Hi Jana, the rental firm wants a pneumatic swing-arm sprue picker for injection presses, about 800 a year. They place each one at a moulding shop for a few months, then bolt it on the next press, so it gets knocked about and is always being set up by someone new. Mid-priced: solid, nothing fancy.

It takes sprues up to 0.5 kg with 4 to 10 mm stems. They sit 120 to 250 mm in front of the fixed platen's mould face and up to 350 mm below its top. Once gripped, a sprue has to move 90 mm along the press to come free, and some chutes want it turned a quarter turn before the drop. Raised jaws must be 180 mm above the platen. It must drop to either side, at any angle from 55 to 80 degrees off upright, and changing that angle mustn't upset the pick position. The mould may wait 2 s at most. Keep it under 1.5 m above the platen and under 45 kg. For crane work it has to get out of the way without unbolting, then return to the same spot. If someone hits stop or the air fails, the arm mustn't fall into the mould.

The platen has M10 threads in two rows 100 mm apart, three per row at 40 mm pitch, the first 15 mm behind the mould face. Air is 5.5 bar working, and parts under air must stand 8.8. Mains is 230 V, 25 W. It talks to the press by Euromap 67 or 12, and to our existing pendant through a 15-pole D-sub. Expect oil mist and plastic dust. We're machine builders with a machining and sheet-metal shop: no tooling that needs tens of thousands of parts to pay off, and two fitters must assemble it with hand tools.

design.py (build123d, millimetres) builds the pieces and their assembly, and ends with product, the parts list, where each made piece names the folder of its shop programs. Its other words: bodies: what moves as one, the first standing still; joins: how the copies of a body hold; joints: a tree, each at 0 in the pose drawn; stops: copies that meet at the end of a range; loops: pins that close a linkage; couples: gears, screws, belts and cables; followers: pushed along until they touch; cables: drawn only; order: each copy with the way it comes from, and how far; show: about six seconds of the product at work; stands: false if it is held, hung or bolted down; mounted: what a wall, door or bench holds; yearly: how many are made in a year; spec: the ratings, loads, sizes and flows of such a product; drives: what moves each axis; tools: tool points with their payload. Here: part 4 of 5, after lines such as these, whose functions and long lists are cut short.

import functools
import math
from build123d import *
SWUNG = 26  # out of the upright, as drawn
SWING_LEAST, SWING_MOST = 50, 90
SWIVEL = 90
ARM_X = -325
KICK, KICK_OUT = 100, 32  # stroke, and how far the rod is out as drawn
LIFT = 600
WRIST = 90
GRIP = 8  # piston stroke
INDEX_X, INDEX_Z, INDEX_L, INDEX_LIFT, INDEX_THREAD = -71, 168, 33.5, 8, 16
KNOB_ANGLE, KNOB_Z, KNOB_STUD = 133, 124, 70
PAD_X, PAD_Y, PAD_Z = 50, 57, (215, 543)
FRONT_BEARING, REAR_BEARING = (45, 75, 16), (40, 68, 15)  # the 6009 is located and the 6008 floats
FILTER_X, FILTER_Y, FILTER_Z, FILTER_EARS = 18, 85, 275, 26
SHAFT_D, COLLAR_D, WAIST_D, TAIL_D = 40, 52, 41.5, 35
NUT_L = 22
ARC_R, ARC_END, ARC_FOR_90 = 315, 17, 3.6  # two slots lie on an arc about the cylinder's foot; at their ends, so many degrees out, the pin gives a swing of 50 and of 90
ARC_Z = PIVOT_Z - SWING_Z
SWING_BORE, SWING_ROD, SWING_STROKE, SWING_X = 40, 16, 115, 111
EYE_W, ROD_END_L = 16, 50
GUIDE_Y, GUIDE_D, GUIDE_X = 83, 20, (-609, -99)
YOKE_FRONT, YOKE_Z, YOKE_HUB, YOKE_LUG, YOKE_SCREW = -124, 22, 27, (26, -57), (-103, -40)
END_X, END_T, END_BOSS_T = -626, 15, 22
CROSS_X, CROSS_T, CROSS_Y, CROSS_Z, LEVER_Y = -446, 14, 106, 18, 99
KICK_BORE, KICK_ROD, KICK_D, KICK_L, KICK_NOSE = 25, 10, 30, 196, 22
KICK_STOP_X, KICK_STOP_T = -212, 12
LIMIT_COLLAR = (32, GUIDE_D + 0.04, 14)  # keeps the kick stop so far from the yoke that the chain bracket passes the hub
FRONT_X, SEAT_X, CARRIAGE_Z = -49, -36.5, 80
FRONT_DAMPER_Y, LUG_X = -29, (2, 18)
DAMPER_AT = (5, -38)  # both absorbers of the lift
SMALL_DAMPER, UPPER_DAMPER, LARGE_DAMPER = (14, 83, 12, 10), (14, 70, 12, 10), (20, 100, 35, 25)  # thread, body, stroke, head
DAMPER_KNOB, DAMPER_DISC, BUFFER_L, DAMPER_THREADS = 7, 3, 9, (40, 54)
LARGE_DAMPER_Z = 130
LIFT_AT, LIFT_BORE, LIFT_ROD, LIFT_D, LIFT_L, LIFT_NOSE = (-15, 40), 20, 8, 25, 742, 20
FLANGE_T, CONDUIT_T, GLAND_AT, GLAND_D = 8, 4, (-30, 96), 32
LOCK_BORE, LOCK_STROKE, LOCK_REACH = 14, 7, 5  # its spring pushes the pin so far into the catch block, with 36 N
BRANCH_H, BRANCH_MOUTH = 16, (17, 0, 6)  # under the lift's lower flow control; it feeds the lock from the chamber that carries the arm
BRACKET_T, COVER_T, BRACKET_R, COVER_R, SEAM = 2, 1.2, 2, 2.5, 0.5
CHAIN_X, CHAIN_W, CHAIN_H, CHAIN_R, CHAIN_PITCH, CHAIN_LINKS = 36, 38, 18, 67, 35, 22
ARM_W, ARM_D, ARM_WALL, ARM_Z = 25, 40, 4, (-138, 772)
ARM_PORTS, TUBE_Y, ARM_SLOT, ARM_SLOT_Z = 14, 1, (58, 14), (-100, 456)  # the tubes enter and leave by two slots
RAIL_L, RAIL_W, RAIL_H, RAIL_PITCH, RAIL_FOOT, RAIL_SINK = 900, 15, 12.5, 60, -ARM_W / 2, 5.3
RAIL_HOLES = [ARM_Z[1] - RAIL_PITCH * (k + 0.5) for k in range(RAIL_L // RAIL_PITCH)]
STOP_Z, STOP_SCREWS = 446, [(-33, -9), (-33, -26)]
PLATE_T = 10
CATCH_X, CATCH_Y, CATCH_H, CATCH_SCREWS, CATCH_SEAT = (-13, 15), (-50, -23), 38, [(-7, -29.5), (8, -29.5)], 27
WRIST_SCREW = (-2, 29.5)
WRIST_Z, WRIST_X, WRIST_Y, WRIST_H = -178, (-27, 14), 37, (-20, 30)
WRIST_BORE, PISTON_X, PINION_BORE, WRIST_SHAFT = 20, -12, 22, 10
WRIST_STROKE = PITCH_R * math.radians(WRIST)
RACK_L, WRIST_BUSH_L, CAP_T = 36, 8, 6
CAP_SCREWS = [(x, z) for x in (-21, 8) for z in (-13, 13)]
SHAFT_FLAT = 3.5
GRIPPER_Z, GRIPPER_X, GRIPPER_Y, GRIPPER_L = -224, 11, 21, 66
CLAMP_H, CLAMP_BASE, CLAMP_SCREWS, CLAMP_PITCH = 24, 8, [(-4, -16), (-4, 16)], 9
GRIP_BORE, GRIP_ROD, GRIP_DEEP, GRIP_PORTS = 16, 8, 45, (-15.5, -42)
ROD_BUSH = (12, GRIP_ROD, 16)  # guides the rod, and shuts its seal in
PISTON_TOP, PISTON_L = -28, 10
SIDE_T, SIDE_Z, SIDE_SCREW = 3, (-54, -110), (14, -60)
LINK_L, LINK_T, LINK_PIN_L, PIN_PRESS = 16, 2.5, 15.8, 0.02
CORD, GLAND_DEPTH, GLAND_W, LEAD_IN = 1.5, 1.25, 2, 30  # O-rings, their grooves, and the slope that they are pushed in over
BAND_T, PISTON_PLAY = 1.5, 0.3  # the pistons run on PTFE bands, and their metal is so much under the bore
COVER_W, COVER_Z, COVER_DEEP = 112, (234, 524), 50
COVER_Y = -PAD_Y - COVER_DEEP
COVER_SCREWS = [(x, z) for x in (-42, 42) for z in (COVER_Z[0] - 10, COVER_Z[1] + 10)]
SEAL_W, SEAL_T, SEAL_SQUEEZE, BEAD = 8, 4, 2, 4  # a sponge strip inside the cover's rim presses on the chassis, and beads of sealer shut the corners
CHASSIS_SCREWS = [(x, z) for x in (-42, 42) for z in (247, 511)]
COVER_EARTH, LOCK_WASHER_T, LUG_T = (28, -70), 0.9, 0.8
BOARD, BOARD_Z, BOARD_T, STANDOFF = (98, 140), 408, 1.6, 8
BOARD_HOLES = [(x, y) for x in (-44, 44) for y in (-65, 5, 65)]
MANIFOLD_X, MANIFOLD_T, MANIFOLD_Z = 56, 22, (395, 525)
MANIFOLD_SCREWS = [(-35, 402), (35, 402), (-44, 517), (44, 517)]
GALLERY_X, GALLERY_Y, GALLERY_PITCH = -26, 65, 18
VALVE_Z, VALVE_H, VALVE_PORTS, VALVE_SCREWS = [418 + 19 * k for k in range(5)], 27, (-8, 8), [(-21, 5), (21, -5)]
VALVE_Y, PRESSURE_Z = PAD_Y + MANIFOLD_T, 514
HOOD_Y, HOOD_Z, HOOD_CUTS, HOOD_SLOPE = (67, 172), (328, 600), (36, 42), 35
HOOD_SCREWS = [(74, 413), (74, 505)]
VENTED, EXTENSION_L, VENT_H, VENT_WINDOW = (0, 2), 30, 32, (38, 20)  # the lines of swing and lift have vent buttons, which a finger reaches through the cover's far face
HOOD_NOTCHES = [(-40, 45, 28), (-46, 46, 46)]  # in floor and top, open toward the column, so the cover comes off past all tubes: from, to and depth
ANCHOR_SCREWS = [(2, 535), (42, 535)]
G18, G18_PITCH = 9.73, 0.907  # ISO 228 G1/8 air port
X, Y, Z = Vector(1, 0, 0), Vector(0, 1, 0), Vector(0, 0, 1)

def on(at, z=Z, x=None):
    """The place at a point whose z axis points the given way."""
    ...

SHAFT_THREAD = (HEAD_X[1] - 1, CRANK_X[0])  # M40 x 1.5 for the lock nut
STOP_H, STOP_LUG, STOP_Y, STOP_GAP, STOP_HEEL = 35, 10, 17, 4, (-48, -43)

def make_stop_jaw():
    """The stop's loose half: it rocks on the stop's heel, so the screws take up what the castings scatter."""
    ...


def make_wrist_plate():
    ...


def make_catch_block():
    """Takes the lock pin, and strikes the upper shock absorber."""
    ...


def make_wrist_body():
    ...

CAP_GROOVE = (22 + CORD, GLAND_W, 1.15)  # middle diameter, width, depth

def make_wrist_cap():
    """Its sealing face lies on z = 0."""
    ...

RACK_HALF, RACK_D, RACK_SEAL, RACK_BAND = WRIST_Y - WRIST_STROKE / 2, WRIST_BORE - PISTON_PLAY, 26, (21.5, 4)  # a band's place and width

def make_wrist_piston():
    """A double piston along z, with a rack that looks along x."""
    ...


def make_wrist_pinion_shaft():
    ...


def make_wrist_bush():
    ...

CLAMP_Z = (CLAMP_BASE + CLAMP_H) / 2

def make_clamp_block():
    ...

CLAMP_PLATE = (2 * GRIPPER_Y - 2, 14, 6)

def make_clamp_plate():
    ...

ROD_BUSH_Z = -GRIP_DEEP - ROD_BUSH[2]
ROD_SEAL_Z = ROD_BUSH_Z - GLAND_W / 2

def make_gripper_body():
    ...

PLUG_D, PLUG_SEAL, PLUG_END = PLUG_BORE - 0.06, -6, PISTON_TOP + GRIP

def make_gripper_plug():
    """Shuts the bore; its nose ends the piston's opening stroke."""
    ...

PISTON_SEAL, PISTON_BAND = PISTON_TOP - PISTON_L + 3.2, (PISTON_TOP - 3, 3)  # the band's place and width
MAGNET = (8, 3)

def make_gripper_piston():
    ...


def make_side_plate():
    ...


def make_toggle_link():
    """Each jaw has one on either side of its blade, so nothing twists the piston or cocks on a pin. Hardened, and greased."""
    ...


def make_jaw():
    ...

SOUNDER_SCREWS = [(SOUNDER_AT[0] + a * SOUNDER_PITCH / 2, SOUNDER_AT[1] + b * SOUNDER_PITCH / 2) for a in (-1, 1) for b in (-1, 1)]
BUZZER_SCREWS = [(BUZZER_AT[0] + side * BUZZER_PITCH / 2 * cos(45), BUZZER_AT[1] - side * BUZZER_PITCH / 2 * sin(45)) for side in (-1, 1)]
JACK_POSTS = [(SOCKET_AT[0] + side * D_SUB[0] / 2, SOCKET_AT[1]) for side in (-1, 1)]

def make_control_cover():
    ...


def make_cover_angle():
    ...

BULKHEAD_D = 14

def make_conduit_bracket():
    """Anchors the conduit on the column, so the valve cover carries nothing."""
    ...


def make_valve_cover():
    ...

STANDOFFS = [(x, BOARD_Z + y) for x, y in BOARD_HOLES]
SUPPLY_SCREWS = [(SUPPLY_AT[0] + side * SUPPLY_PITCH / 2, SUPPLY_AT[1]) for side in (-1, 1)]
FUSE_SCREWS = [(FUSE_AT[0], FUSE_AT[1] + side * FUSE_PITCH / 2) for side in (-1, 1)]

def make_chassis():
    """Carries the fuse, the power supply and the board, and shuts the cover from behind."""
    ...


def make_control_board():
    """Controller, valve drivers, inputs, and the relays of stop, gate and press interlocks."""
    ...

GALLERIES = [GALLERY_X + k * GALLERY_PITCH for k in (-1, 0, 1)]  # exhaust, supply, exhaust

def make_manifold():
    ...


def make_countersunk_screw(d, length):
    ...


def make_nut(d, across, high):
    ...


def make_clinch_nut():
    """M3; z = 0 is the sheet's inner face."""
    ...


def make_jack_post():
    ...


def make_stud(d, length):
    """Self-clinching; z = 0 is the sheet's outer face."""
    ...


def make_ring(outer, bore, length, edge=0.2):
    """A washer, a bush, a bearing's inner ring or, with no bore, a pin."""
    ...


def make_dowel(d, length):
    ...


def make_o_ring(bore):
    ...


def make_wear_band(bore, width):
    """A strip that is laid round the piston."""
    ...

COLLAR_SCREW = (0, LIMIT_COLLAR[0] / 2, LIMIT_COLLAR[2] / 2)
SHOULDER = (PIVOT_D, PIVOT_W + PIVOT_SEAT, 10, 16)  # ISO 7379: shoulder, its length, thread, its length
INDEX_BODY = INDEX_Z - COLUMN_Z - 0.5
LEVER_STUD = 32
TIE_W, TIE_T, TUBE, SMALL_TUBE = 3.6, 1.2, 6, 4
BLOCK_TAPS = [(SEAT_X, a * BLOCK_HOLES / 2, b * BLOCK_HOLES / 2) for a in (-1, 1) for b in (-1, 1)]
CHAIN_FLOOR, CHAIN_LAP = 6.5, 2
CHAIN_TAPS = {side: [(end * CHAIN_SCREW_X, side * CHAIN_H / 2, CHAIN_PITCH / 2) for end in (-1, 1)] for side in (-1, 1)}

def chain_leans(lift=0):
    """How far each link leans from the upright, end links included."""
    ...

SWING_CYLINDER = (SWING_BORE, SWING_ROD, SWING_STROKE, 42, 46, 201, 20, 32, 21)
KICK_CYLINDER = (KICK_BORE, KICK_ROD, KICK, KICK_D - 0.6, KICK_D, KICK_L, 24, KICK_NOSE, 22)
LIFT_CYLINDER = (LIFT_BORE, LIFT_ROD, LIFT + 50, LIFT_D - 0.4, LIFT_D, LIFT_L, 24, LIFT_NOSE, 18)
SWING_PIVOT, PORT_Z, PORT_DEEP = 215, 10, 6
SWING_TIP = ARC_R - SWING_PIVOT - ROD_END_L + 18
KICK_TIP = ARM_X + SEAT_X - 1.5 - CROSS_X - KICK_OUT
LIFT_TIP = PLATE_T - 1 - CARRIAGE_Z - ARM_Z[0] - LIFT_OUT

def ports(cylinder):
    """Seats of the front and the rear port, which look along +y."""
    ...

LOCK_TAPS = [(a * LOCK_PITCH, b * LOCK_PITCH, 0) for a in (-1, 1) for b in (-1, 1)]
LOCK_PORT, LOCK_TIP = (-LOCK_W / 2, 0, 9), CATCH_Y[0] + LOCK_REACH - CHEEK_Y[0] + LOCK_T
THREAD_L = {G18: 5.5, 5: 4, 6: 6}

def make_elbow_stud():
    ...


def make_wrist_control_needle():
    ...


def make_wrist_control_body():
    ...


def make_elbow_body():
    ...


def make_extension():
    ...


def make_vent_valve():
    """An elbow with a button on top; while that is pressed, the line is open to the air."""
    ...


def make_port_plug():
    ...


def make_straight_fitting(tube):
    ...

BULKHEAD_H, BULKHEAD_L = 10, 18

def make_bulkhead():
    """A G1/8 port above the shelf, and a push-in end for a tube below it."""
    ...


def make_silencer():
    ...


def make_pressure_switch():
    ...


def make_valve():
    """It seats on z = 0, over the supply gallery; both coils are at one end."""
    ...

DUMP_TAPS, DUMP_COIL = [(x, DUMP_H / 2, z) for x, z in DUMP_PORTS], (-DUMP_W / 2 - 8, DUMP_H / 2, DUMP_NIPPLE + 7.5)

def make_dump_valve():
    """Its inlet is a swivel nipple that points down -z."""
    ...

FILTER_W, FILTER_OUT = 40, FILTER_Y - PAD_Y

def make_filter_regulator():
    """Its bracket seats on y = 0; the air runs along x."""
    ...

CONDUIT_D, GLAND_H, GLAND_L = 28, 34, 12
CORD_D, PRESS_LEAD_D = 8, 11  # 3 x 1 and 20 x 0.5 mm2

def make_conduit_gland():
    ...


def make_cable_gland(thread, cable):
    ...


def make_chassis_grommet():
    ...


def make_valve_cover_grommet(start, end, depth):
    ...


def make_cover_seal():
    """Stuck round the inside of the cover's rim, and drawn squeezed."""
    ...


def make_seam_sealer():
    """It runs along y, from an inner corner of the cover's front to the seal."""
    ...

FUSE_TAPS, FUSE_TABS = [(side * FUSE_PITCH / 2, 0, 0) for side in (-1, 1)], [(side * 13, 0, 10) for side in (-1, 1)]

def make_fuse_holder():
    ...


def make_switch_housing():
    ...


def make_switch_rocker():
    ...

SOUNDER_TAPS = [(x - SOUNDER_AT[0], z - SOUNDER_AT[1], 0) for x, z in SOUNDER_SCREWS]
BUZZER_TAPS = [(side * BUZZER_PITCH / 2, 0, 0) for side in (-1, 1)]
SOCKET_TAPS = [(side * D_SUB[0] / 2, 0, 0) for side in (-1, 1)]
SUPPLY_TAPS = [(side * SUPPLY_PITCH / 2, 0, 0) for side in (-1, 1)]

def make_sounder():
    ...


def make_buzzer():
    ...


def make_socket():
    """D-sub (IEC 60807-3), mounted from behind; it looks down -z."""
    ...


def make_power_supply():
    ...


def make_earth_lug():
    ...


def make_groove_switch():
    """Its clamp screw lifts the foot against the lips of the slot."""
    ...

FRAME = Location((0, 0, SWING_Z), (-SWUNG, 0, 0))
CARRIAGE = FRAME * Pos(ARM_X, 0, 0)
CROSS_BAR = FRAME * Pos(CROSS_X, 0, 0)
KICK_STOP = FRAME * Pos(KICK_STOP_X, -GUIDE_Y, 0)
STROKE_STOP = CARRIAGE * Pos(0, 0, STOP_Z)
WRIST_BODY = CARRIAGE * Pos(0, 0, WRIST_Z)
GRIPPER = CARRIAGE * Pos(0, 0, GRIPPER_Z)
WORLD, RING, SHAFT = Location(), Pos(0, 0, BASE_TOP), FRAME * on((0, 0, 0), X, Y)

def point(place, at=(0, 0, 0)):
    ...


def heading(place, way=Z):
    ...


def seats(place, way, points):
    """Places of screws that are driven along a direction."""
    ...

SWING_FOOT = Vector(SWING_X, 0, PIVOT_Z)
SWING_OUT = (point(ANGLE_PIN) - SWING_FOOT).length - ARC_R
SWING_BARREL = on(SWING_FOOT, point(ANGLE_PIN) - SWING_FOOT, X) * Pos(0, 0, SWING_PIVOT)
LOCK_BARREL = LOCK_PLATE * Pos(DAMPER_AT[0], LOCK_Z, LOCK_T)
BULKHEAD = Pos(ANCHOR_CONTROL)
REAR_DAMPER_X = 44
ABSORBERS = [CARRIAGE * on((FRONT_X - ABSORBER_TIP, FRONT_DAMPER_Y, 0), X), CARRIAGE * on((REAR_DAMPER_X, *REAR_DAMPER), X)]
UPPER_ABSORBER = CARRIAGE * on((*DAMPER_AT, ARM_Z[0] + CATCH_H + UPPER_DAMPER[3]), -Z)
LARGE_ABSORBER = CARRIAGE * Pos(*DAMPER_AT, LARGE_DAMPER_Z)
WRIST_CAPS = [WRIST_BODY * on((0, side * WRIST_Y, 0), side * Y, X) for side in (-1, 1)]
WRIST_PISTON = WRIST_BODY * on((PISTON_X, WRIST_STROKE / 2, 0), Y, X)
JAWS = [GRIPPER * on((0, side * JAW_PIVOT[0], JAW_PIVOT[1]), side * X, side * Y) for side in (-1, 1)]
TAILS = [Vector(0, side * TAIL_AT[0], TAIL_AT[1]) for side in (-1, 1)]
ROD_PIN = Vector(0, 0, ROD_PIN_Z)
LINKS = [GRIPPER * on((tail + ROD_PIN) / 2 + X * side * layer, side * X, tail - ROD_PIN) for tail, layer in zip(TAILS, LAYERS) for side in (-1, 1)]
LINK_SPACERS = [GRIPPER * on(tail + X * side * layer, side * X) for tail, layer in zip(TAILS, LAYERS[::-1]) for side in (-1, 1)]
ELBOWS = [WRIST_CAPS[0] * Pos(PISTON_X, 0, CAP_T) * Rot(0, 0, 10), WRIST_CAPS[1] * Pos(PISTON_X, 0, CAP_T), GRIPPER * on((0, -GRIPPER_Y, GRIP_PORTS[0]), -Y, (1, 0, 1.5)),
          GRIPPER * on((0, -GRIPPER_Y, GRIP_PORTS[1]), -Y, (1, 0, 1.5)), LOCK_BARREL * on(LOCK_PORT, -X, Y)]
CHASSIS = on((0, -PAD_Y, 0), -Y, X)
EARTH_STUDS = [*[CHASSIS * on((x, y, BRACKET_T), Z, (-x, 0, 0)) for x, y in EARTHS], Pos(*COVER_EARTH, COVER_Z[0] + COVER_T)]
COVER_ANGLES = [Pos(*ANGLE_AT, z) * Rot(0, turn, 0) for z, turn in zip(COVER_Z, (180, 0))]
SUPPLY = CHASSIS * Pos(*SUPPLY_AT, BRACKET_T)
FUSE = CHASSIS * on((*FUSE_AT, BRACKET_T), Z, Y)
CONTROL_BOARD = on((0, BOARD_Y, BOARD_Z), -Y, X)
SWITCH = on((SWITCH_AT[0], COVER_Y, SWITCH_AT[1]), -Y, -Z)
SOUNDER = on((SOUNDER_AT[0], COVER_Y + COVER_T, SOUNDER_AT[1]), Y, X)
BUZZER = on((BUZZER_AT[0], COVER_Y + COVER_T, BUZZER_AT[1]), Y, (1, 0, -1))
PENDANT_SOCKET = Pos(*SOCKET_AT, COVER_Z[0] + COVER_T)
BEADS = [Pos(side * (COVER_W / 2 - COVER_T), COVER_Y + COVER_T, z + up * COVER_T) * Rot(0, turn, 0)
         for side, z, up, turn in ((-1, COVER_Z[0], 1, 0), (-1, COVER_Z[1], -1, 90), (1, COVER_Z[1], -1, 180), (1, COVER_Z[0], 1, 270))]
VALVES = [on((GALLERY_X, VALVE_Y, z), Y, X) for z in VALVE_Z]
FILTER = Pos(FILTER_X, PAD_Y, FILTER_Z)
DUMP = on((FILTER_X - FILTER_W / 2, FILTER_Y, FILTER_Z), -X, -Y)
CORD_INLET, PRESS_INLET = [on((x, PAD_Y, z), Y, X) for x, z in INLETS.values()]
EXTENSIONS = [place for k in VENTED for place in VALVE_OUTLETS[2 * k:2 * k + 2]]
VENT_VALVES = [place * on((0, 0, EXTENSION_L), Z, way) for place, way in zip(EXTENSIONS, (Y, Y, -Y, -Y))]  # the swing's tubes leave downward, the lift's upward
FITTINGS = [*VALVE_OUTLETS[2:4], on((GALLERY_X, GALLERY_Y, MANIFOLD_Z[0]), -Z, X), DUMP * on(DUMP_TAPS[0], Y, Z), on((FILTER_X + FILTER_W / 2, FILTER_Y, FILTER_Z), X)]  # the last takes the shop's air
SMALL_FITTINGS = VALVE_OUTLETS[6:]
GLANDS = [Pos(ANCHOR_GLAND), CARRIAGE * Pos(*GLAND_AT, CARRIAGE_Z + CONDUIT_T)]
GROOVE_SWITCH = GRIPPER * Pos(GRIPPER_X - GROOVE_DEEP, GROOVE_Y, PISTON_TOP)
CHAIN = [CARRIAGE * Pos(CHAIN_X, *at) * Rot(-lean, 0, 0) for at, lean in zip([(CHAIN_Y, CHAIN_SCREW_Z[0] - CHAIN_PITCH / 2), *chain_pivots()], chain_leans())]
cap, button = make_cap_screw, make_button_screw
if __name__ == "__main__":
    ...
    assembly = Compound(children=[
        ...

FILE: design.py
        STROKE_STOP * make_stop_jaw(),  # Stop jaw-1
        *[place * cap(6, 30) for place in seats(STROKE_STOP, Y, [(x, -STOP_Y, z) for x, z in STOP_SCREWS])],  # Stroke stop screw
        CARRIAGE * Pos(0, 0, ARM_Z[0] - PLATE_T) * make_wrist_plate(),  # Wrist plate-1
        *[place * cap(5, 16) for place in seats(CARRIAGE, Z, [(0, side * ARM_PORTS, ARM_Z[0] - PLATE_T + 5.5) for side in (-1, 1)])],  # Wrist plate screw
        CARRIAGE * Pos(0, 0, ARM_Z[0]) * make_catch_block(),  # Catch block-1
        *[CARRIAGE * Pos(x, y, ARM_Z[0] + CATCH_SEAT) * cap(5, 45) for x, y in CATCH_SCREWS],  # Catch screw
        CARRIAGE * Pos(*WRIST_SCREW, ARM_Z[0]) * cap(5, 20),  # Wrist screw-1

        WRIST_BODY * make_wrist_body(),  # Wrist body-1
        *[place * make_wrist_cap() for place in WRIST_CAPS],  # Wrist cap
        *[place * Pos(PISTON_X, 0, CAP_GROOVE[2] / 2) * make_o_ring(22) for place in WRIST_CAPS],  # Cap seal
        *[place * Pos(*at, CAP_T) * cap(4, 12) for place in WRIST_CAPS for at in CAP_SCREWS],  # Cap screw
        WRIST_PISTON * make_wrist_piston(),  # Wrist piston-1
        *[WRIST_PISTON * Pos(0, 0, side * RACK_SEAL) * make_o_ring(17) for side in (-1, 1)],  # Wrist piston seal
        *[WRIST_PISTON * Pos(0, 0, side * RACK_BAND[0] - RACK_BAND[1] / 2 + 0.05) * make_wear_band(WRIST_BORE, RACK_BAND[1]) for side in (-1, 1)],  # Wrist wear band
        WRIST_BODY * make_wrist_pinion_shaft(),  # Wrist pinion shaft-1
        *[WRIST_BODY * Pos(0, 0, z) * make_wrist_bush() for z in (WRIST_H[0], WRIST_H[1] - WRIST_BUSH_L)],  # Wrist bush
        GRIPPER * make_clamp_block(),  # Clamp block-1
        GRIPPER * on((SHAFT_FLAT, 0, CLAMP_Z), X, Y) * make_clamp_plate(),  # Clamp plate-1
        *[place * cap(4, 16) for place in seats(GRIPPER, -X, [(SHAFT_FLAT + CLAMP_PLATE[2], side * CLAMP_PITCH, CLAMP_Z) for side in (-1, 1)])],  # Clamp plate screw
        *[GRIPPER * Pos(x, y, CLAMP_H - 5) * cap(4, 25) for x, y in CLAMP_SCREWS],  # Gripper screw
        GRIPPER * make_gripper_body(),  # Gripper body-1
        GRIPPER * make_gripper_plug(),  # Gripper plug-1
        GRIPPER * make_gripper_piston(),  # Gripper piston-1
        GRIPPER * Pos(0, 0, PLUG_SEAL) * make_o_ring(14),  # Plug seal-1
        GRIPPER * Pos(0, 0, PISTON_SEAL) * make_o_ring(13),  # Gripper seal-1
        GRIPPER * Pos(0, 0, PISTON_BAND[0] - PISTON_BAND[1] / 2 + 0.05) * make_wear_band(GRIP_BORE, PISTON_BAND[1]),  # Gripper wear band-1
        GRIPPER * Pos(0, 0, ROD_BUSH_Z) * make_ring(*ROD_BUSH, 0.4),  # Rod bush-1
        GRIPPER * Pos(0, 0, ROD_SEAL_Z) * make_o_ring(GRIP_ROD),  # Rod seal-1
        GRIPPER * Pos(0, 0, PISTON_TOP - MAGNET[1] - 0.3) * make_ring(MAGNET[0], 0, MAGNET[1]),  # Piston magnet-1
        GROOVE_SWITCH * make_groove_switch(),  # Sprue reed switch-1
        *[GRIPPER * on((side * (GRIPPER_X - SIDE_T), 0, 0), side * X, side * Y) * make_side_plate() for side in (-1, 1)],  # Side plate
        *[GRIPPER * on((side * GRIPPER_X, y, SIDE_SCREW[1]), side * X) * button(3, 8) for side in (-1, 1) for y in (-SIDE_SCREW[0], SIDE_SCREW[0])],  # Side plate screw
        *[place * make_jaw() for place in JAWS],  # Jaw
        *[place * Pos(0, 0, -GRIPPER_X) * make_dowel(4, 2 * GRIPPER_X) for place in JAWS],  # Jaw pin
        *[place * make_toggle_link() for place in LINKS],  # Toggle link
        *[place * make_ring(6, 3.2, LINK_T) for place in LINK_SPACERS],  # Link spacer
        *[GRIPPER * on(at - X * LINK_PIN_L / 2, X) * make_dowel(3, LINK_PIN_L) for at in (*TAILS, ROD_PIN)],  # Link pin
        *[place * make_wrist_control_needle() for place in ELBOWS[:2]],  # Wrist control needle
        *[place * make_wrist_control_body() for place in ELBOWS[:2]],  # Wrist control body
        *[place * make_elbow_stud() for place in ELBOWS[2:]],  # Elbow stud
        *[place * make_elbow_body() for place in ELBOWS[2:]],  # Elbow body

        CHASSIS * make_chassis(),  # Chassis-1
        CHASSIS * make_chassis_grommet(),  # Chassis grommet-1
        *[CHASSIS * Pos(*at, BRACKET_T) * button(4, 8) for at in CHASSIS_SCREWS],  # Chassis screw
        *[place * make_ring(8, 4.3, LOCK_WASHER_T) for place in EARTH_STUDS],  # Earth lock washer
        *[place * Pos(0, 0, LOCK_WASHER_T) * make_earth_lug() for place in EARTH_STUDS],  # Earth lug
        *[place * Pos(0, 0, LOCK_WASHER_T + LUG_T) * button(4, 10) for place in EARTH_STUDS[:-1]],  # Earth screw
        EARTH_STUDS[-1] * Pos(0, 0, -COVER_T) * make_stud(4, 10),  # Earth stud-1
        EARTH_STUDS[-1] * Pos(0, 0, LOCK_WASHER_T + LUG_T) * make_nut(4, 7, 3.2),  # Earth nut-1
        *[CHASSIS * Pos(*at, 0) * make_ring(4.2, 3, BRACKET_T + STANDOFF, 0.1) for at in STANDOFFS],  # Standoff
        CONTROL_BOARD * make_control_board(),  # Control board-1
        *[CONTROL_BOARD * Pos(*at, BOARD_T) * button(3, 8) for at in BOARD_HOLES],  # Board screw
        SUPPLY * make_power_supply(),  # Power supply-1
        *[CHASSIS * on((*at, 0), -Z) * make_countersunk_screw(3, 4) for at in SUPPLY_SCREWS],  # Power supply screw
        FUSE * make_fuse_holder(),  # Fuse holder-1
        *[CHASSIS * on((*at, 0), -Z) * make_countersunk_screw(3, 6) for at in FUSE_SCREWS],  # Fuse holder screw
        WORLD * make_control_cover(),  # Control cover-1
        WORLD * make_cover_seal(),  # Cover seal-1
        *[place * make_seam_sealer() for place in BEADS],  # Seam sealer
        *[place * make_cover_angle() for place in COVER_ANGLES],  # Cover angle
        *[place * on((0, 0, -COVER_T), -Z) * make_clinch_nut() for place in COVER_ANGLES],  # Cover nut
        *[place * Pos(0, 0, BRACKET_T) * button(3, 6) for place in COVER_ANGLES],  # Cover angle screw
        *[on((x, -PAD_Y - (COVER_T if x > 0 else BRACKET_T), z), -Y) * cap(4, 8) for x, z in COVER_SCREWS],  # Cover screw
        SWITCH * make_switch_housing(),  # Mains switch-1
        SWITCH * make_switch_rocker(),  # Mains switch rocker-1
        SOUNDER * make_sounder(),  # Alarm sounder-1
        BUZZER * make_buzzer(),  # Buzzer-1
        *[on((x, COVER_Y, z), -Y) * button(3, 6) for x, z in SOUNDER_SCREWS + BUZZER_SCREWS],  # Sounder screw
        PENDANT_SOCKET * make_socket(),  # Pendant socket-1
        *[on((x, y, COVER_Z[0]), -Z, Y) * make_jack_post() for x, y in JACK_POSTS],  # Jack post
        CORD_INLET * make_cable_gland(16, CORD_D),  # Cord gland-1
        PRESS_INLET * make_cable_gland(20, PRESS_LEAD_D),  # Press lead gland-1

        WORLD * make_manifold(),  # Manifold-1
        *[on((x, VALVE_Y, z), Y) * cap(5, 30) for x, z in MANIFOLD_SCREWS],  # Manifold screw
        *[VALVES[k] * make_valve() for k in (1, 3, 4)],  # Impulse valve
        *[VALVES[k] * make_valve() for k in (0, 2)],  # Solenoid valve
        *[place * Pos(x, -z, VALVE_H - 3) * cap(3, 30) for place in VALVES for x, z in VALVE_SCREWS],  # Valve screw
        *[place * make_straight_fitting(TUBE) for place in FITTINGS],  # Tube fitting
        *[place * make_straight_fitting(SMALL_TUBE) for place in SMALL_FITTINGS],  # Small tube fitting
        *[place * make_extension() for place in EXTENSIONS],  # Port extension
        *[place * make_vent_valve() for place in VENT_VALVES],  # Vent valve
        Pos(GALLERY_X, GALLERY_Y, MANIFOLD_Z[1]) * make_port_plug(),  # Port plug-1
        *[place * make_silencer() for place in (*[on((x, GALLERY_Y, MANIFOLD_Z[0]), -Z, X) for x in GALLERIES[::2]], DUMP * on(DUMP_TAPS[1], Y, Z))],  # Silencer
        DUMP * make_dump_valve(),  # Dump valve-1
        on((GALLERY_X, VALVE_Y, PRESSURE_Z), Y, X) * make_pressure_switch(),  # Pressure switch-1
        FILTER * make_filter_regulator(),  # Filter regulator-1
        *[FILTER * on((side * FILTER_EARS, 3, 0), Y) * cap(5, 10) for side in (-1, 1)],  # Filter screw
        WORLD * make_valve_cover(),  # Valve cover-1
        Pos(0, 0, HOOD_Z[0]) * make_valve_cover_grommet(*HOOD_NOTCHES[0]),  # Valve cover grommet-1
        Pos(0, 0, HOOD_Z[1] - COVER_T) * make_valve_cover_grommet(*HOOD_NOTCHES[1]),  # Top grommet-1
        *[on((side * (MANIFOLD_X + COVER_T), y, z), side * X) * button(4, 6) for side in (-1, 1) for y, z in HOOD_SCREWS],  # Valve cover screw
        WORLD * make_conduit_bracket(),  # Conduit bracket-1
        *[on((x, PAD_Y + CONDUIT_T, z), Y) * cap(5, 12) for x, z in ANCHOR_SCREWS],  # Conduit bracket screw
        BULKHEAD * make_bulkhead(),  # Bulkhead fitting-1
        BULKHEAD * Pos(0, 0, -CONDUIT_T - 4) * make_nut(BULKHEAD_D, 17, 4),  # Bulkhead nut-1
        *[place * make_conduit_gland() for place in GLANDS],  # Conduit gland
        *[place * Pos(0, 0, -CONDUIT_T - 6) * make_nut(GLAND_D, 38, 6) for place in GLANDS],  # Gland nut
    ])


# ---------------------------------------------------------------- product
WHITE, BLACK, SILVER, GREY = "white paint", "blackened steel", "#b4c0c4 anodised aluminium", "#8a8c80 anodised aluminium"
GREY_PAINT = "#8a8c80 paint"
CAST, ALUMINIUM, SECTION, MILD, SHEET = "aluminium A356", "aluminium 6061-T6", "aluminium 6063-T6", "mild steel S235", "steel DC01"


def xyz(vector):
    return [round(value, 6) for value in Vector(vector)]


def copies(name, *numbers):
    """Names of copies: the first, so many, or from one number to another."""
    first, last = (1, 1, *numbers)[-2:]
    return [f"{name}-{k}" for k in range(first, last + 1)]


def one(*names):
    return [f"{name}-1" for name in names]


def male(d, pitch, start, end):
    return {"male": True, "d": d, "pitch": pitch, "from": [0, 0, start], "to": [0, 0, end]}


def female(d, pitch, points, way, length):
    return [{"male": False, "d": d, "pitch": pitch, "from": xyz(at), "to": xyz(Vector(at) + Vector(way) * length)} for at in points]


def bought(name, material, finish, grams, *threads):
    return {"bought": name, "material": material, "finish": finish, "grams": grams, **({"threads": list(threads)} if threads else {})}


def thin_nut(d, across, high):
    return bought(f"lock nut M{d} x 1.5, {across} across flats", "steel", "zinc steel", round(0.0068 * high * (across**2 - 0.9 * d**2), 1), *female(d, 1.5, [(0, 0, 0)], Z, high))


def air_cylinder(name, title, cylinder, finish, grams, tip, thread, nose):
    """Body and rod of a round cylinder."""
    sold = f"{title} {cylinder[0]} x {cylinder[2]}, magnetic piston, {round(0.15 * math.pi * cylinder[0] ** 2)} N at 6 bar"
    noses = [male(cylinder[7], 1.5, 0, cylinder[8])] if nose else []
    return {f"{name} cylinder": bought(sold, "stainless steel 304 and aluminium", finish, grams[0], *noses, *female(G18, G18_PITCH, ports(cylinder), -Y, PORT_DEEP)),
            f"{name} rod": bought(sold, "stainless steel", "chrome", grams[1], male(thread, 1.25, tip - 25, tip))}


def shock_absorber(names, absorber, grams, joules, knob=0):
    """Body, rod, cap and, if it is named, the buffer of one unit."""
    sold = f"{'adjustable' if knob else 'self-compensating'} hydraulic shock absorber M{absorber[0]} x 1.5, stroke {absorber[2]}, {joules} J, built-in end stop, spring return"
    return dict(zip(names, (bought(sold, "steel", BLACK, grams, male(absorber[0], 1.5, knob - absorber[1], 0)), bought(sold, "steel", "chrome", grams / 10),
                            bought(sold, "acetal", "black plastic", grams / 60), bought(sold, "polyurethane", "#d8c010 plastic", grams / 90))))


def ball_bearing(name, number, sizes, grams):
    sold = "ball bearing {}-2RS, {} x {} x {}".format(number, *sizes)
    return {f"{name} {ring} ring": bought(sold, "bearing steel", "steel", round(grams * share)) for ring, share in (("outer", 0.7), ("inner", 0.3))}


MADE = {
    "Base": (CAST, WHITE), "Swivel ring": (MILD, BLACK), "Swivel spigot": ("steel C45", BLACK), "Slot nut": (MILD, BLACK), "Column": (CAST, WHITE), "Swing shaft": ("steel C45", BLACK), "Bearing spacer": (MILD, "steel"),
    "Crank": (CAST, WHITE), "Pin spacer": (MILD, "nickel"), "Yoke": (CAST, WHITE), "End plate": (CAST, WHITE), "Beam": (SECTION, SILVER), "Guide shaft": ("hardened shaft steel", "chrome"),
    "Kick stop": (MILD, "nickel"), "Cross bar": (ALUMINIUM, "aluminium"), "Carriage": (CAST, WHITE), "Cylinder flange": (MILD, BLACK), "Conduit plate": (MILD, WHITE), "Lock plate": (MILD, GREY_PAINT),
    "Chain mast": ("structural steel S355", WHITE), "Arm profile": (SECTION, SILVER), "Chain bracket": (SHEET, WHITE), "Stroke stop": ("cast steel", "nickel"), "Stop jaw": ("cast steel", "nickel"), "Wrist plate": (ALUMINIUM, GREY), "Catch block": ("steel C45", "nickel"),
    "Wrist body": (ALUMINIUM, GREY), "Wrist cap": (ALUMINIUM, GREY), "Wrist piston": ("stainless steel 303", "stainless steel"), "Wrist pinion shaft": ("steel C45", "steel"), "Wrist bush": ("phosphor bronze", "bronze"),
    "Clamp block": (ALUMINIUM, GREY), "Clamp plate": (MILD, "nickel"), "Gripper body": (ALUMINIUM, SILVER), "Gripper plug": (ALUMINIUM, "aluminium"), "Gripper piston": ("stainless steel 303", "stainless steel"),
    "Side plate": (MILD, GREY_PAINT), "Jaw": ("alloy steel 42CrMo4", "nickel"), "Toggle link": ("steel C45", "nickel"), "Chassis": ("galvanised steel DX51D", "zinc steel"), "Control board": ("FR4", "green"),
    "Control cover": (SHEET, WHITE), "Manifold": (ALUMINIUM, "aluminium"), "Valve cover": (SHEET, WHITE),
    "Conduit bracket": (MILD, WHITE), "Cover angle": (SHEET, "nickel"), "Rod coupling": ("steel C45", "nickel"),
}

BLACK_SCREWS = {
    "Swivel clamp screw": "ISO4762 M10x40", "Ring screw": "ISO10642 M8x25", "Crank screw": "ISO4762 M8x30", "Angle pin": "ISO4762 M12x70", "Yoke screw": "ISO4762 M10x45", "Beam screw": "ISO7380 M6x16",
    "Guide shaft screw": "ISO4762 M10x25", "Kick stop screw": "ISO4762 M5x16", "Block screw": "ISO4762 M4x12", "Flange screw": "ISO4762 M6x20", "Conduit plate screw": "ISO4762 M6x16",
    "Lock plate screw": "ISO7380 M6x16", "Lock cylinder screw": "ISO10642 M4x12", "Proximity switch screw": "ISO7380 M3x20", "Mast screw": "ISO7380 M5x12",
    "Rail screw": "ISO4762 M4x14", "Bracket screw": "ISO7380 M4x8", "Wrist plate screw": "ISO4762 M5x16", "Catch screw": "ISO4762 M5x45", "Wrist screw": "ISO4762 M5x20",
    "Cover screw": "ISO4762 M4x8", "Sounder screw": "ISO7380 M3x6", "Manifold screw": "ISO4762 M5x30", "Valve screw": "ISO4762 M3x30", "Filter screw": "ISO4762 M5x10",
    "Collar screw": "ISO4026 M6x8", "Conduit bracket screw": "ISO4762 M5x12",
}
BRIGHT_PARTS = {
    "Pin washer": "ISO7089 M12", "Pin nut": "ISO7040 M12", "Rod eye nut": "ISO4035 M12x1.25", "Kick rod nut": "ISO4035 M10x1.25", "Lift rod nut": "ISO4035 M8",
    "Cap screw": "ISO4762 M4x12", "Clamp plate screw": "ISO4762 M4x16", "Gripper screw": "ISO4762 M4x25", "Side plate screw": "ISO7380 M3x8",
    "Chassis screw": "ISO7380 M4x8", "Earth screw": "ISO7380 M4x10", "Earth stud": "STUD M4x10", "Fuse holder screw": "ISO10642 M3x6", "Earth nut": "ISO4032 M4", "Standoff": "STANDOFF M3x10", "Board screw": "ISO7380 M3x8", "Power supply screw": "ISO10642 M3x4", "Valve cover screw": "ISO7380 M4x6",
    "Chain screw": "ISO7380 M4x8", "Stroke stop screw": "ISO4762 M6x30", "Piston magnet": "MAGNET 8x3", "Coupling washer": "ISO7089 M8", "Cover nut": "CLINCH M3", "Cover angle screw": "ISO7380 M3x6",
}
SEALS = {"Cap seal": 22, "Wrist piston seal": 17, "Plug seal": 14, "Gripper seal": 13, "Rod seal": GRIP_ROD}
PORT_THREAD = male(G18, G18_PITCH, 0, -THREAD_L[G18])
ROD_EYE_SOLD, FLOW_SOLD, ELBOW_SOLD = "rod eye M12 x 1.25, bore 12, ISO 8139", "one-way flow control elbow G1/8, 6 mm tube, throttles from thread to tube", "push-in elbow M5 for 4 mm tube"
WRIST_FLOW_SOLD = "one-way flow control elbow M5, 4 mm tube"
LOCK_SOLD, SWITCH_SOLD = f"drop lock air cylinder {LOCK_BORE} x {LOCK_STROKE}, through rod, pin out by a 36 N spring below 3.5 bar", "green lit mains rocker switch 31 x 25, 2-pole, 16 A, 230 V"
INDEX_SOLD = f"spring index plunger M{INDEX_THREAD} x 1.5 with pull ring, pin 8, travel {INDEX_LIFT}"
CHAIN_SOLD = f"closed energy chain {CHAIN_W} x {CHAIN_H}, radius {CHAIN_R}, {CHAIN_LINKS} links and two ends"
UNITS = {
    **ball_bearing("Front bearing", 6009, FRONT_BEARING, 245),
    **ball_bearing("Rear bearing", 6008, REAR_BEARING, 190),
    **air_cylinder("Swing", "round air cylinder with rear eye and end cushions", SWING_CYLINDER, "stainless steel", (620, 430), SWING_TIP, 12, False),
    **air_cylinder("Kick", "round air cylinder, flat rear cap,", KICK_CYLINDER, "aluminium", (210, 140), KICK_TIP, KICK_ROD, True),
    **air_cylinder("Lift", "round air cylinder, flat rear cap,", LIFT_CYLINDER, "aluminium", (420, 310), LIFT_TIP, LIFT_ROD, True),
    **shock_absorber(("Shock absorber", "Absorber rod", "Absorber cap"), SMALL_DAMPER, 60, 15, DAMPER_KNOB),
    # The lift's two have their tails inside the carriage, so they need no setting; at 1.5 m/s the arm brings 7 J to the upper and 14 J to the large one
    **shock_absorber(("Upper shock absorber", "Upper absorber rod", "Upper absorber cap"), UPPER_DAMPER, 60, 15),
    **shock_absorber(("Large shock absorber", "Large absorber rod", "Large absorber cap", "Large absorber buffer"), LARGE_DAMPER, 180, 40),
    "Lock knob": bought(f"lobed knob 36 with M8 x {KNOB_STUD} stud", "steel and PA6", "black plastic", 50, male(8, 1.25, 0, -KNOB_STUD)),
    "Swivel clamp washer": bought("hardened washer 10.5 x 18 x 1.6, ISO 7092", "steel", BLACK, 2.1),
    "Index plunger": bought(INDEX_SOLD, "steel", "nickel", 20, male(INDEX_THREAD, 1.5, 0, -INDEX_BODY)), "Index pin": bought(INDEX_SOLD, "steel", "nickel", 16),
    "Bearing circlip": bought("bore circlip DIN 472 75 x 2.5, groove 78 x 2.65", "spring steel", BLACK, 19),
    "Bush circlip": bought("bore circlip DIN 472 32 x 1.2, groove 33.7 x 1.3", "spring steel", BLACK, 2.3),
    "Shaft lock nut": bought("self-locking precision shaft nut M40 x 1.5, 58 x 22", "steel", BLACK, 220, *female(SHAFT_D, 1.5, [(0, 0, 0)], Z, NUT_L)),
    "Yoke key": bought("parallel key 12 x 8 x 50, DIN 6885 form A", "steel C45", "steel", 36),
    "Crank key": bought("parallel key 10 x 8 x 25, DIN 6885 form A", "steel C45", "steel", 14),
    "Jaw pin": bought("hardened dowel pin 4 m6 x 22, steel, ISO 8734", "hardened steel", "steel", 2.2), "Link pin": bought(f"hardened needle roller 3 x {LINK_PIN_L}, DIN 5402-3", "hardened steel", "steel", 0.9),
    "Link spacer": bought(f"round spacer M3 x {LINK_T}, bore 3.2, outside 6, steel", "steel", "zinc steel", 0.4),
    "Rod bush": bought("sintered bronze bush 8 x 12 x 16", "sintered bronze", "bronze", 6.6),
    **{name: {**bought(f"PTFE guide strip {band[1]} x {BAND_T}, cut to length", "PTFE", "#6b5a44 plastic", grams), "flexible": True}
       for name, band, grams in (("Wrist wear band", RACK_BAND, 0.8), ("Gripper wear band", PISTON_BAND, 0.5))},
    "Limit collar": bought("shaft collar 20 x 32 x 14, DIN 705 A", "steel", BLACK, 51, *female(6, 1, [COLLAR_SCREW], -Y, (LIMIT_COLLAR[0] - GUIDE_D) / 2)),
    "Rod eye": bought(ROD_EYE_SOLD, "steel", "zinc steel", 81, *female(12, 1.25, [(0, 0, -ROD_END_L)], Z, 22)),
    "Rod eye ball": bought(ROD_EYE_SOLD, "bearing steel", "chrome", 26),
    "Pivot screw, thread lock": bought("shoulder screw 12 x 40, M10, ISO 7379, 12.9", "alloy steel 12.9", BLACK, 57, male(10, 1.5, -3, -SHOULDER[3])),
    "Swing reed switch": bought("cylinder reed switch 24 V with LED, 28 x 9 x 7", "pbt", "#3a4a42 plastic", 6),
    "Switch band": {**bought("band clip for a switch on a 40 mm cylinder", "stainless steel 304", "stainless steel", 7), "flexible": True},
    "Clamp lever": bought(f"adjustable clamping lever M5 x {LEVER_STUD}, lever 45 mm, zinc", "zinc die casting", "black paint", 38, male(5, 0.8, 0, -LEVER_STUD)),
    "Kick nose nut": thin_nut(KICK_NOSE, 30, 8), "Lift nose nut": thin_nut(LIFT_NOSE, 26, 7), "Absorber nut": thin_nut(SMALL_DAMPER[0], 18, 5), "Large absorber nut": thin_nut(LARGE_DAMPER[0], 26, 7),
    "Kick tie": bought(f"black cable tie, {TIE_W} wide", "pa66", "black plastic", 0.8), "Lift tie": bought(f"black cable tie, {TIE_W} wide", "pa66", "black plastic", 0.7),
    "Ball bush": bought("linear ball bush 20 x 32 x 42, standard, 882 N", "bearing steel", "steel", 87),
    "Long ball bush": bought("linear ball bush 20 x 32 x 80, long, 1400 N", "bearing steel", "steel", 170),
    "Guide rail": bought(f"profile rail 15, low, {RAIL_L} long", "bearing steel", "steel", 1120),
    "Guide block": bought("profile rail carriage block 15, low, 7.8 kN", "bearing steel", "#3c4044 paint", 150, *female(4, 0.7, BLOCK_TAPS, X, 6)),
    "Flow control needle": bought(FLOW_SOLD, "brass", "#a89868 paint", 16, PORT_THREAD), "Flow control body": bought(FLOW_SOLD, "pbt", "black plastic", 4),
    "Wrist control needle": bought(WRIST_FLOW_SOLD, "brass", "nickel", 6, male(5, 0.8, 0, -THREAD_L[5])), "Wrist control body": bought(WRIST_FLOW_SOLD, "pbt", "black plastic", 2),
    "Elbow stud": bought(ELBOW_SOLD, "brass", "nickel", 2.5, male(5, 0.8, 0, -THREAD_L[5])), "Elbow body": bought(ELBOW_SOLD, "pbt", "black plastic", 2.7),
    "Tube fitting": bought("push-in pneumatic fitting G1/8, 6 mm tube, straight, 10 bar", "brass", "nickel", 14, PORT_THREAD),
    "Small tube fitting": bought("push-in pneumatic fitting G1/8, 4 mm tube, straight, 10 bar", "brass", "nickel", 12, PORT_THREAD),
    "Bulkhead fitting": bought("push-in bulkhead fitting M14 x 1, G1/8 port to 6 mm tube, 10 bar", "brass", "brass", 24, male(BULKHEAD_D, 1, 0, -BULKHEAD_L), *female(G18, G18_PITCH, [(0, 0, BULKHEAD_H)], -Z, 7)),
    "Bulkhead nut": bought("lock nut M14 x 1, 17 across flats", "brass", "brass", 3.2, *female(BULKHEAD_D, 1, [(0, 0, 0)], Z, 4)),
    "Silencer": bought("sintered exhaust silencer G1/8", "bronze", "bronze", 9, PORT_THREAD),
    "Lock branch": bought("push-in banjo fitting G1/8 male and female, 4 mm tube, 10 bar", "brass", "#a89868 paint", 14, PORT_THREAD, *female(G18, G18_PITCH, [(0, 0, BRANCH_H)], -Z, PORT_DEEP)),
    "Port extension": bought(f"hexagon extension G1/8 male and female, {EXTENSION_L} long, 10 bar", "brass", "nickel", 29, PORT_THREAD, *female(G18, G18_PITCH, [(0, 0, EXTENSION_L)], -Z, 7)),
    "Vent valve": bought("residual pressure release valve with push button, elbow G1/8, 6 mm tube, 10 bar", "brass and pbt", "#c0281e plastic", 20, PORT_THREAD),
    "Port plug": bought("screw plug G1/8 with seal, DIN 908", "steel", "zinc steel", 6, PORT_THREAD),
    "Lock throttle": bought("in-line one-way throttle for 4 mm tube, with M6 mounting stud", "brass", "brass", 14, male(6, 1, 0, -THREAD_L[6])),
    "Lock cylinder": bought(LOCK_SOLD, "aluminium", SILVER, 115, *female(4, 0.7, LOCK_TAPS, Z, 10), *female(5, 0.8, [LOCK_PORT], X, 5)),
    "Lock pin": bought(LOCK_SOLD, "steel and aluminium", "aluminium", 55),
    "Arm-up proximity switch": bought("inductive proximity switch 24 V PNP 200 mA, side sensing, range 4 mm, 10 x 15 x 28", "pbt", "black plastic", 9),
    "Sprue reed switch": bought("reed switch 24 V for a T-slot, with clamp screw", "pbt", "black plastic", 2),
    "Chain link": bought(CHAIN_SOLD, "PA6-GF30", "#26282a plastic", 12),
    "Chain end": bought(CHAIN_SOLD, "PA6-GF30", "#26282a plastic", 16, *[thread for side in (-1, 1) for thread in female(4, 0.7, CHAIN_TAPS[side], -side * Y, CHAIN_FLOOR)]),
    "Power supply": bought("enclosed power supply 24 V 25 W, 1.1 A, 78 x 51 x 28", "aluminium", "aluminium", 170, *female(3, 0.5, SUPPLY_TAPS, Z, 2)),
    "Earth lock washer": bought("serrated lock washer M4, DIN 6798 A", "spring steel", "zinc steel", 0.2), "Earth lug": bought("crimp ring terminal M4, 1.5 mm2", "copper", "nickel", 0.7),
    "Mains switch": bought(SWITCH_SOLD, "pa66", "black plastic", 11), "Mains switch rocker": bought(SWITCH_SOLD, "pc", "#0c9450 plastic", 4),
    "Alarm sounder": bought("alarm sounder 24 V 1 W, 50 x 50", "abs", "black plastic", 30, *female(3, 0.5, SOUNDER_TAPS, Z, 5)),
    "Buzzer": bought("piezo buzzer 24 V 0.3 W, 30 mm, with ears", "abs", "black plastic", 9, *female(3, 0.5, BUZZER_TAPS, Z, 5)),
    "Pendant socket": bought("D-sub 15 panel socket with M3 nuts", "steel and pbt", "black plastic", 10, *female(3, 0.5, SOCKET_TAPS, Z, 5)),
    "Cover seal": bought(f"self-adhesive sponge strip {SEAL_W} x {SEAL_T}, closed cell, cut to length", "EPDM foam", "black rubber", 4),
    "Seam sealer": bought("bead of polyurethane seam sealer", "polyurethane rubber", "white rubber", 0.8),
    "Jack post": bought("D-sub jack post, 4-40 inside, M3 x 6 stud, 4.8 high", "brass", "nickel", 0.9, male(3, 0.5, 0, -6)),
    **{name: bought(f"rubber edge grommet strip for a {wall} mm wall, cut to length", "rubber EPDM", "black rubber", grams)
       for name, wall, grams in (("Arm grommet", ARM_WALL, 1.3), ("Chassis grommet", BRACKET_T, 1.2), ("Valve cover grommet", COVER_T, 1.8), ("Top grommet", COVER_T, 2.3))},
    "Fuse holder": bought("covered fuse holder 5 x 20 with fuse T 1 A 250 V", "pa66", "black plastic", 7, *female(3, 0.5, FUSE_TAPS, Z, 5)),
    **{name: bought(f"cable gland M{size} x 1.5, cable {cables} mm, nylon, IP68", "pa6", "black plastic", grams, male(size, 1.5, 0, -8))
       for name, size, cables, grams in (("Cord gland", 16, "5 to 10", 8), ("Press lead gland", 20, "7 to 13", 13))},
    **{name: bought(f"manifold solenoid valve {kind}, two coils at one end, with gasket, G1/8 outlets, 24 V DC 2.5 W", "aluminium", "aluminium", grams, *female(G18, G18_PITCH, [(x, 0, VALVE_H) for x in VALVE_PORTS], -Z, 7))
       for name, kind, grams in (("Solenoid valve", "5/3, sprung to a closed middle", 150), ("Impulse valve", "5/2", 135))},
    "Dump valve": bought("soft-start and dump solenoid valve 3/2, G1/8, vents without current, 24 V DC 2.5 W", "aluminium", "aluminium", 95, PORT_THREAD, *female(G18, G18_PITCH, DUMP_TAPS, -Y, 7)),
    "Pressure switch": bought("air pressure switch G1/8, 24 V, set to 4 bar", "brass and pbt", "black plastic", 45, PORT_THREAD),
    "Filter regulator": bought("air filter regulator G1/8 with gauge and bracket, 0.5 to 8.5 bar", "aluminium", "aluminium", 260,
                               *[thread for side in (-1, 1) for thread in female(G18, G18_PITCH, [(side * FILTER_W / 2, FILTER_OUT, 0)], -side * X, 8)]),
    "Conduit gland": bought(f"straight fitting M32 x 1.5 for corrugated conduit {CONDUIT_D}", "pa6", "black plastic", 24, male(GLAND_D, 1.5, 0, -GLAND_L)),
    "Gland nut": bought("lock nut M32 x 1.5, nylon", "pa6", "black plastic", 4, *female(GLAND_D, 1.5, [(0, 0, 0)], Z, 6)),
}
PIECES = {
    **{name: {"folder": name.lower().replace(" ", "_"), "material": material, "finish": finish} for name, (material, finish) in MADE.items()},
    **{name: {"bought": size, "finish": BLACK} for name, size in BLACK_SCREWS.items()},
    **{name: {"bought": size, "finish": "zinc steel"} for name, size in BRIGHT_PARTS.items()},
    **{name: {"bought": f"ORING {bore}x{CORD}"} for name, bore in SEALS.items()},
    **UNITS,
}
PIECES["Swing shaft"]["threads"] = [male(SHAFT_D, 1.5, *SHAFT_THREAD)]
PIECES["Cross bar"]["threads"] = female(SMALL_DAMPER[0], 1.5, [(0, FRONT_DAMPER_Y, 0)], X, CROSS_T)
PIECES["Carriage"]["threads"] = [*female(SMALL_DAMPER[0], 1.5, [(*DAMPER_AT, -CARRIAGE_Z)], Z, DAMPER_THREADS[0]), *female(LARGE_DAMPER[0], 1.5, [(*DAMPER_AT, CARRIAGE_Z)], -Z, DAMPER_THREADS[1])]


def flow_controls(*numbers):
    return copies("Flow control needle", *numbers) + copies("Flow control body", *numbers)


def elbows(*numbers):
    return copies("Elbow stud", *numbers) + copies("Elbow body", *numbers)


def wrist_controls(*numbers):
    return copies("Wrist control needle", *numbers) + copies("Wrist control body", *numbers)


def plunger(k):
    return [f"Absorber rod-{k}", f"Absorber cap-{k}"]


STILL_LINKS = 4  # these never leave the mast
CHAIN_BODIES = ["carriage", *[f"link {k}" for k in range(STILL_LINKS + 1, CHAIN_LINKS + 1)]]
TOGGLES = [(f"{side} {name}", f"{side} jaw", tail) for side, tail in zip(("near", "far"), TAILS) for name in ("link", "twin link")]
BODIES = {
    "base": [*one("Base", "Lock knob", "Swivel ring"), *copies("Ring screw", 4)],
    "column": [*one("Swivel spigot", "Column", "Index plunger", "Front bearing outer ring", "Rear bearing outer ring", "Bearing circlip", "Pivot screw, thread lock", "Chassis", "Chassis grommet",
                    "Earth stud", "Earth nut", "Fuse holder", "Valve cover grommet", "Top grommet", "Pendant socket", "Cover seal", "Dump valve", "Conduit bracket", "Bulkhead fitting", "Bulkhead nut",
                    "Control board", "Power supply", "Control cover", "Mains switch", "Mains switch rocker", "Alarm sounder", "Buzzer", "Cord gland", "Press lead gland", "Manifold", "Port plug", "Pressure switch", "Filter regulator",
                    "Valve cover", "Conduit gland", "Gland nut"), *flow_controls(7, 7),
               *[copy for name, count in (("Slot nut", 2), ("Swivel clamp washer", 2), ("Swivel clamp screw", 2), ("Chassis screw", 4), ("Standoff", 6), ("Board screw", 6), ("Power supply screw", 2), ("Cover screw", 4), ("Sounder screw", 6),
                                          ("Jack post", 2), ("Seam sealer", 4), ("Manifold screw", 4), ("Impulse valve", 3), ("Solenoid valve", 2), ("Valve screw", 10), ("Tube fitting", 5), ("Small tube fitting", 4), ("Port extension", 4), ("Vent valve", 4), ("Silencer", 3), ("Filter screw", 2),
                                          ("Valve cover screw", 4), ("Fuse holder screw", 2), ("Earth lock washer", 4), ("Earth lug", 4), ("Earth screw", 3), ("Conduit bracket screw", 2),
                                          ("Cover angle", 2), ("Cover nut", 2), ("Cover angle screw", 2)) for copy in copies(name, count)]],
    "index pin": one("Index pin"),
    "frame": [*one("Front bearing inner ring", "Rear bearing inner ring", "Swing shaft", "Bearing spacer", "Shaft lock nut", "Yoke key", "Crank key", "Crank", "Crank screw", "Yoke", "Yoke screw", "End plate", "Limit collar", "Collar screw"),
              *copies("Beam", 2), *copies("Beam screw", 12), *copies("Guide shaft", 2), *copies("Guide shaft screw", 4)],
    "angle pin": one("Angle pin", "Pin spacer", "Pin washer", "Pin nut", "Rod eye ball"),
    "swing cylinder": [*one("Swing cylinder"), *copies("Swing reed switch", 2), *copies("Switch band", 2), *flow_controls(2)],
    "swing rod": one("Swing rod", "Rod eye", "Rod eye nut"),
    "kick stop": one("Kick stop", "Kick stop screw"),
    "cross bar": [*one("Cross bar", "Kick cylinder", "Kick nose nut"), *copies("Clamp lever", 2), *copies("Kick tie", 4), *flow_controls(3, 4)],
    "front barrel": one("Shock absorber", "Absorber nut"),
    "carriage": [*one("Carriage", "Kick rod", "Kick rod nut", "Long ball bush", "Upper shock absorber", "Large shock absorber", "Large absorber nut", "Cylinder flange", "Conduit plate", "Lift cylinder", "Lift nose nut", "Lock plate",
                      "Lock cylinder", "Lock throttle", "Lock branch", "Arm-up proximity switch", "Chain mast", "Chain end"),
                 *[copy for name, count in (("Ball bush", 2), ("Bush circlip", 4), ("Guide block", 2), ("Block screw", 8), ("Flange screw", 2), ("Conduit plate screw", 2), ("Lift tie", 8),
                                            ("Lock plate screw", 2), ("Lock cylinder screw", 4), ("Proximity switch screw", 2), ("Mast screw", 2), ("Chain screw", 2), ("Chain link", STILL_LINKS)) for copy in copies(name, count)],
                 "Shock absorber-2", *copies("Absorber nut", 2, 4), *flow_controls(5, 6), *elbows(3, 3), "Conduit gland-2", "Gland nut-2"],
    "front plunger": plunger(1), "rear plunger": plunger(2), "upper plunger": one("Upper absorber rod", "Upper absorber cap"), "lower plunger": one("Large absorber rod", "Large absorber cap", "Large absorber buffer"),
    "lock pin": one("Lock pin"),
    "arm": [*one("Arm profile", "Guide rail", "Chain bracket", "Wrist plate", "Catch block", "Wrist screw", "Wrist body", "Lift rod", "Lift rod nut", "Rod coupling", "Coupling washer"), "Chain end-2", *copies("Chain screw", 3, 4), *wrist_controls(2),
            *[copy for name, count in (("Rail screw", len(RAIL_HOLES)), ("Arm grommet", 2), ("Bracket screw", 2), ("Wrist plate screw", 2), ("Catch screw", 2), ("Wrist cap", 2), ("Cap seal", 2), ("Cap screw", 8),
                                       ("Wrist bush", 2)) for copy in copies(name, count)]],
    "stroke stop": [*one("Stroke stop", "Stop jaw"), *copies("Stroke stop screw", 2)],
    "wrist piston": [*one("Wrist piston"), *copies("Wrist piston seal", 2), *copies("Wrist wear band", 2)],
    "gripper": [*one("Wrist pinion shaft", "Clamp block", "Clamp plate", "Gripper body", "Gripper plug", "Plug seal", "Rod seal", "Rod bush", "Sprue reed switch"), *elbows(2),
                *[copy for name, count in (("Clamp plate screw", 2), ("Gripper screw", 2), ("Side plate", 2), ("Side plate screw", 4), ("Jaw pin", 2)) for copy in copies(name, count)]],
    "gripper piston": [*one("Gripper piston", "Piston magnet", "Gripper seal", "Gripper wear band"), "Link pin-3"],
    **{f"{side} jaw": [f"Jaw-{k}", f"Link pin-{k}", *copies("Link spacer", 2 * k - 1, 2 * k)] for k, side in ((1, "near"), (2, "far"))},
    **{body: [f"Toggle link-{k}"] for k, (body, _, _) in enumerate(TOGGLES, 1)},
    **{body: [f"Chain {body.replace(' ', '-')}"] for body in CHAIN_BODIES[1:]},
}

# The screws of frame, carriage, arm, wrist and gripper go in with thread lock, except the clamps of the settings; their threads alone are listed
# Bearings sit on ground k6 seats and in H7 bores, drawn size on size; the lock nut clamps both inner rings, and the rear outer ring is free to slide
JOINS = [
    ["Swivel spigot-1", "Column-1", "press"], ["Earth stud-1", "Control cover-1", "press"], ["Link pin-3", "Gripper piston-1", "press"], ["Piston magnet-1", "Gripper piston-1", "glue"],
    ["Bearing circlip-1", "Column-1", "snap"], ["Mains switch-1", "Control cover-1", "snap"], ["Chassis grommet-1", "Chassis-1", "snap"], ["Valve cover grommet-1", "Valve cover-1", "snap"],
    ["Top grommet-1", "Valve cover-1", "snap"], ["Gripper wear band-1", "Gripper piston-1", "snap"],
    ["Sprue reed switch-1", "Gripper body-1", "clamp"], ["Rod bush-1", "Gripper body-1", "press"], ["Cover seal-1", "Control cover-1", "glue"],
    *[[copy, seat, how] for name, count, seat, how in (("Bush circlip", 4, "Carriage-1", "snap"), ("Wrist bush", 2, "Wrist body-1", "press"), ("Arm grommet", 2, "Arm profile-1", "snap"),
                                                       ("Wrist wear band", 2, "Wrist piston-1", "snap"), ("Cover nut", 2, "Control cover-1", "press"), ("Seam sealer", 4, "Control cover-1", "glue"),
                                                       ("Standoff", 6, "Chassis-1", "press"), ("Switch band", 2, "Swing cylinder-1", "clamp"), ("Kick tie", 4, "Kick cylinder-1", "tie"),
                                                       ("Lift tie", 8, "Lift cylinder-1", "tie"), ("Jaw pin", 2, "Side plate-1", "press"), ("Jaw pin", 2, "Side plate-2", "press")) for copy in copies(name, count)],
    *[[f"{a}-{k}", f"{b}-{k}", how] for a, b, how in (("Link pin", "Jaw", "press"), ("Switch band", "Swing reed switch", "clamp")) for k in (1, 2)],
    # A fitting's body swivels stiffly on its stud's O-rings
    *[[f"{a}-{k}", f"{b}-{k}", "press"] for a, b, count in (("Elbow body", "Elbow stud", 3), ("Flow control body", "Flow control needle", 7), ("Wrist control body", "Wrist control needle", 2))
      for k in range(1, count + 1)],
]


def joint(name, kind, fixed, moves, place, way=Z, span=None, **more):
    return {"name": name, "type": kind, "on": fixed, "moves": moves, "at": xyz(point(place)), "axis": xyz(heading(place, way)), **({"range": list(span)} if span else {}), **more}


def chain_bend(k, lift=0):
    return chain_leans(lift)[k] - chain_leans(lift)[k - 1]


KICK_END = KICK - KICK_OUT
REAR_GAP = KICK_STOP_X - (ARM_X + REAR_DAMPER_X + SMALL_DAMPER[3])  # kick at which the rear absorber's head lands, as drawn
LIFT_GAP = STOP_Z - (LARGE_DAMPER_Z + LARGE_DAMPER[3])  # descent at which the large absorber's head lands, as drawn
KICK_STOP_END = YOKE_FRONT - LIMIT_COLLAR[2] - KICK_STOP_T - KICK_STOP_X
FRONT_SETTING = round(360 * (SMALL_DAMPER[2] - KICK_OUT) / 1.5)  # screwed back so far, the front absorber gives the whole kick
PIN_FOR_90 = ARC_FOR_90 - ARC_END
JOINTS = [
    # For a mould change the knob and both clamp screws are eased, and the index pin is pulled
    joint("swivel", "hinge", "base", "column", RING, Z, (0, SWIVEL), after={"index": INDEX_LIFT}, holds_by=["Slot nut-1", "Swivel ring-1"]),
    joint("index", "slide", "column", "index pin", Pos(INDEX_X, 0, INDEX_Z), Z, (0, INDEX_LIFT), holds_by="hand"),
    # The pin's place in its slot sets 50 to 90 degrees; in the other slot it gives the same to the other side. One side is listed
    joint("swing", "hinge", "column", "frame", FRAME, X, (SWUNG - SWING_MOST, SWUNG), after={"swing angle": PIN_FOR_90}),
    joint("swing angle", "hinge", "frame", "angle pin", FRAME * Pos(SWING_X, 0, ARC_Z), X, (PIN_FOR_90, 0), after={"swing": SWUNG}, holds_by=["Pin washer-1", "Crank-1"]),
    joint("cylinder pivot", "hinge", "column", "swing cylinder", Pos(SWING_FOOT), X),
    joint("swing stroke", "slide", "swing cylinder", "swing rod", SWING_BARREL, Z, (-round(SWING_OUT, 2), SWING_STROKE - round(SWING_OUT, 2))),
    joint("kick setting", "slide", "frame", "kick stop", KICK_STOP, X, (-REAR_GAP, KICK_STOP_END), holds_by=["Kick stop-1", "Guide shaft-1"]),
    joint("reach", "slide", "frame", "cross bar", CROSS_BAR, X, (END_X + END_BOSS_T - CROSS_X, REAR_GAP + KICK_STOP_END), after={"kick setting": KICK_STOP_END}, holds_by=["Cross bar-1", "Guide shaft-1"]),
    joint("kick", "slide", "cross bar", "carriage", CARRIAGE, X, (-KICK_OUT, KICK_END), after={"kick setting": KICK_END - REAR_GAP, "front setting": FRONT_SETTING}),
    joint("front setting", "screw", "cross bar", "front barrel", ABSORBERS[0], Z, (FRONT_SETTING, 0), pitch=1.5, holds_by=["Absorber nut-1", "Cross bar-1"]),
    joint("lift", "slide", "carriage", "arm", CARRIAGE, Z, (-LIFT, 0), after={"swing angle": 0, "lock": LOCK_STROKE, "lift setting": LIFT - LIFT_GAP}),
    joint("lift setting", "slide", "arm", "stroke stop", STROKE_STOP, Z, (-LIFT_GAP, LIFT - LIFT_GAP), holds_by=["Stroke stop-1", "Guide rail-1"], comes_out=True),
    joint("lock", "slide", "carriage", "lock pin", LOCK_BARREL, Z, (0, LOCK_STROKE), holds_by="load"),  # the air that carries the arm holds it back, and its own spring throws it in
    joint("front absorber", "slide", "front barrel", "front plunger", ABSORBERS[0], Z, (-SMALL_DAMPER[2], 0)),
    joint("rear absorber", "slide", "carriage", "rear plunger", ABSORBERS[1], Z, (-SMALL_DAMPER[2], 0)),
    joint("upper absorber", "slide", "carriage", "upper plunger", UPPER_ABSORBER, Z, (0, UPPER_DAMPER[2])),
    joint("lower absorber", "slide", "carriage", "lower plunger", LARGE_ABSORBER, Z, (-LARGE_DAMPER[2], 0)),
    joint("wrist", "hinge", "arm", "gripper", WRIST_BODY, Z, (0, WRIST)),
    joint("wrist stroke", "slide", "arm", "wrist piston", WRIST_PISTON, Z, (-round(WRIST_STROKE, 2), 0)),
    joint("grip", "slide", "gripper", "gripper piston", GRIPPER, Z, (0, GRIP)),
    *[joint(f"{side} jaw", "hinge", "gripper", f"{side} jaw", place) for side, place in zip(("near", "far"), JAWS)],
    *[joint(link, "hinge", "gripper piston", link, GRIPPER * Pos(ROD_PIN), X) for link, _, _ in TOGGLES],
    *[joint(f"chain {k}", "hinge", fixed, moves, CHAIN[k], -X, (round(-chain_bend(k) - 2, 1), round(32 - chain_bend(k), 1)), limp=True)
      for k, (fixed, moves) in enumerate(zip(CHAIN_BODIES, CHAIN_BODIES[1:]), STILL_LINKS + 1)],
]
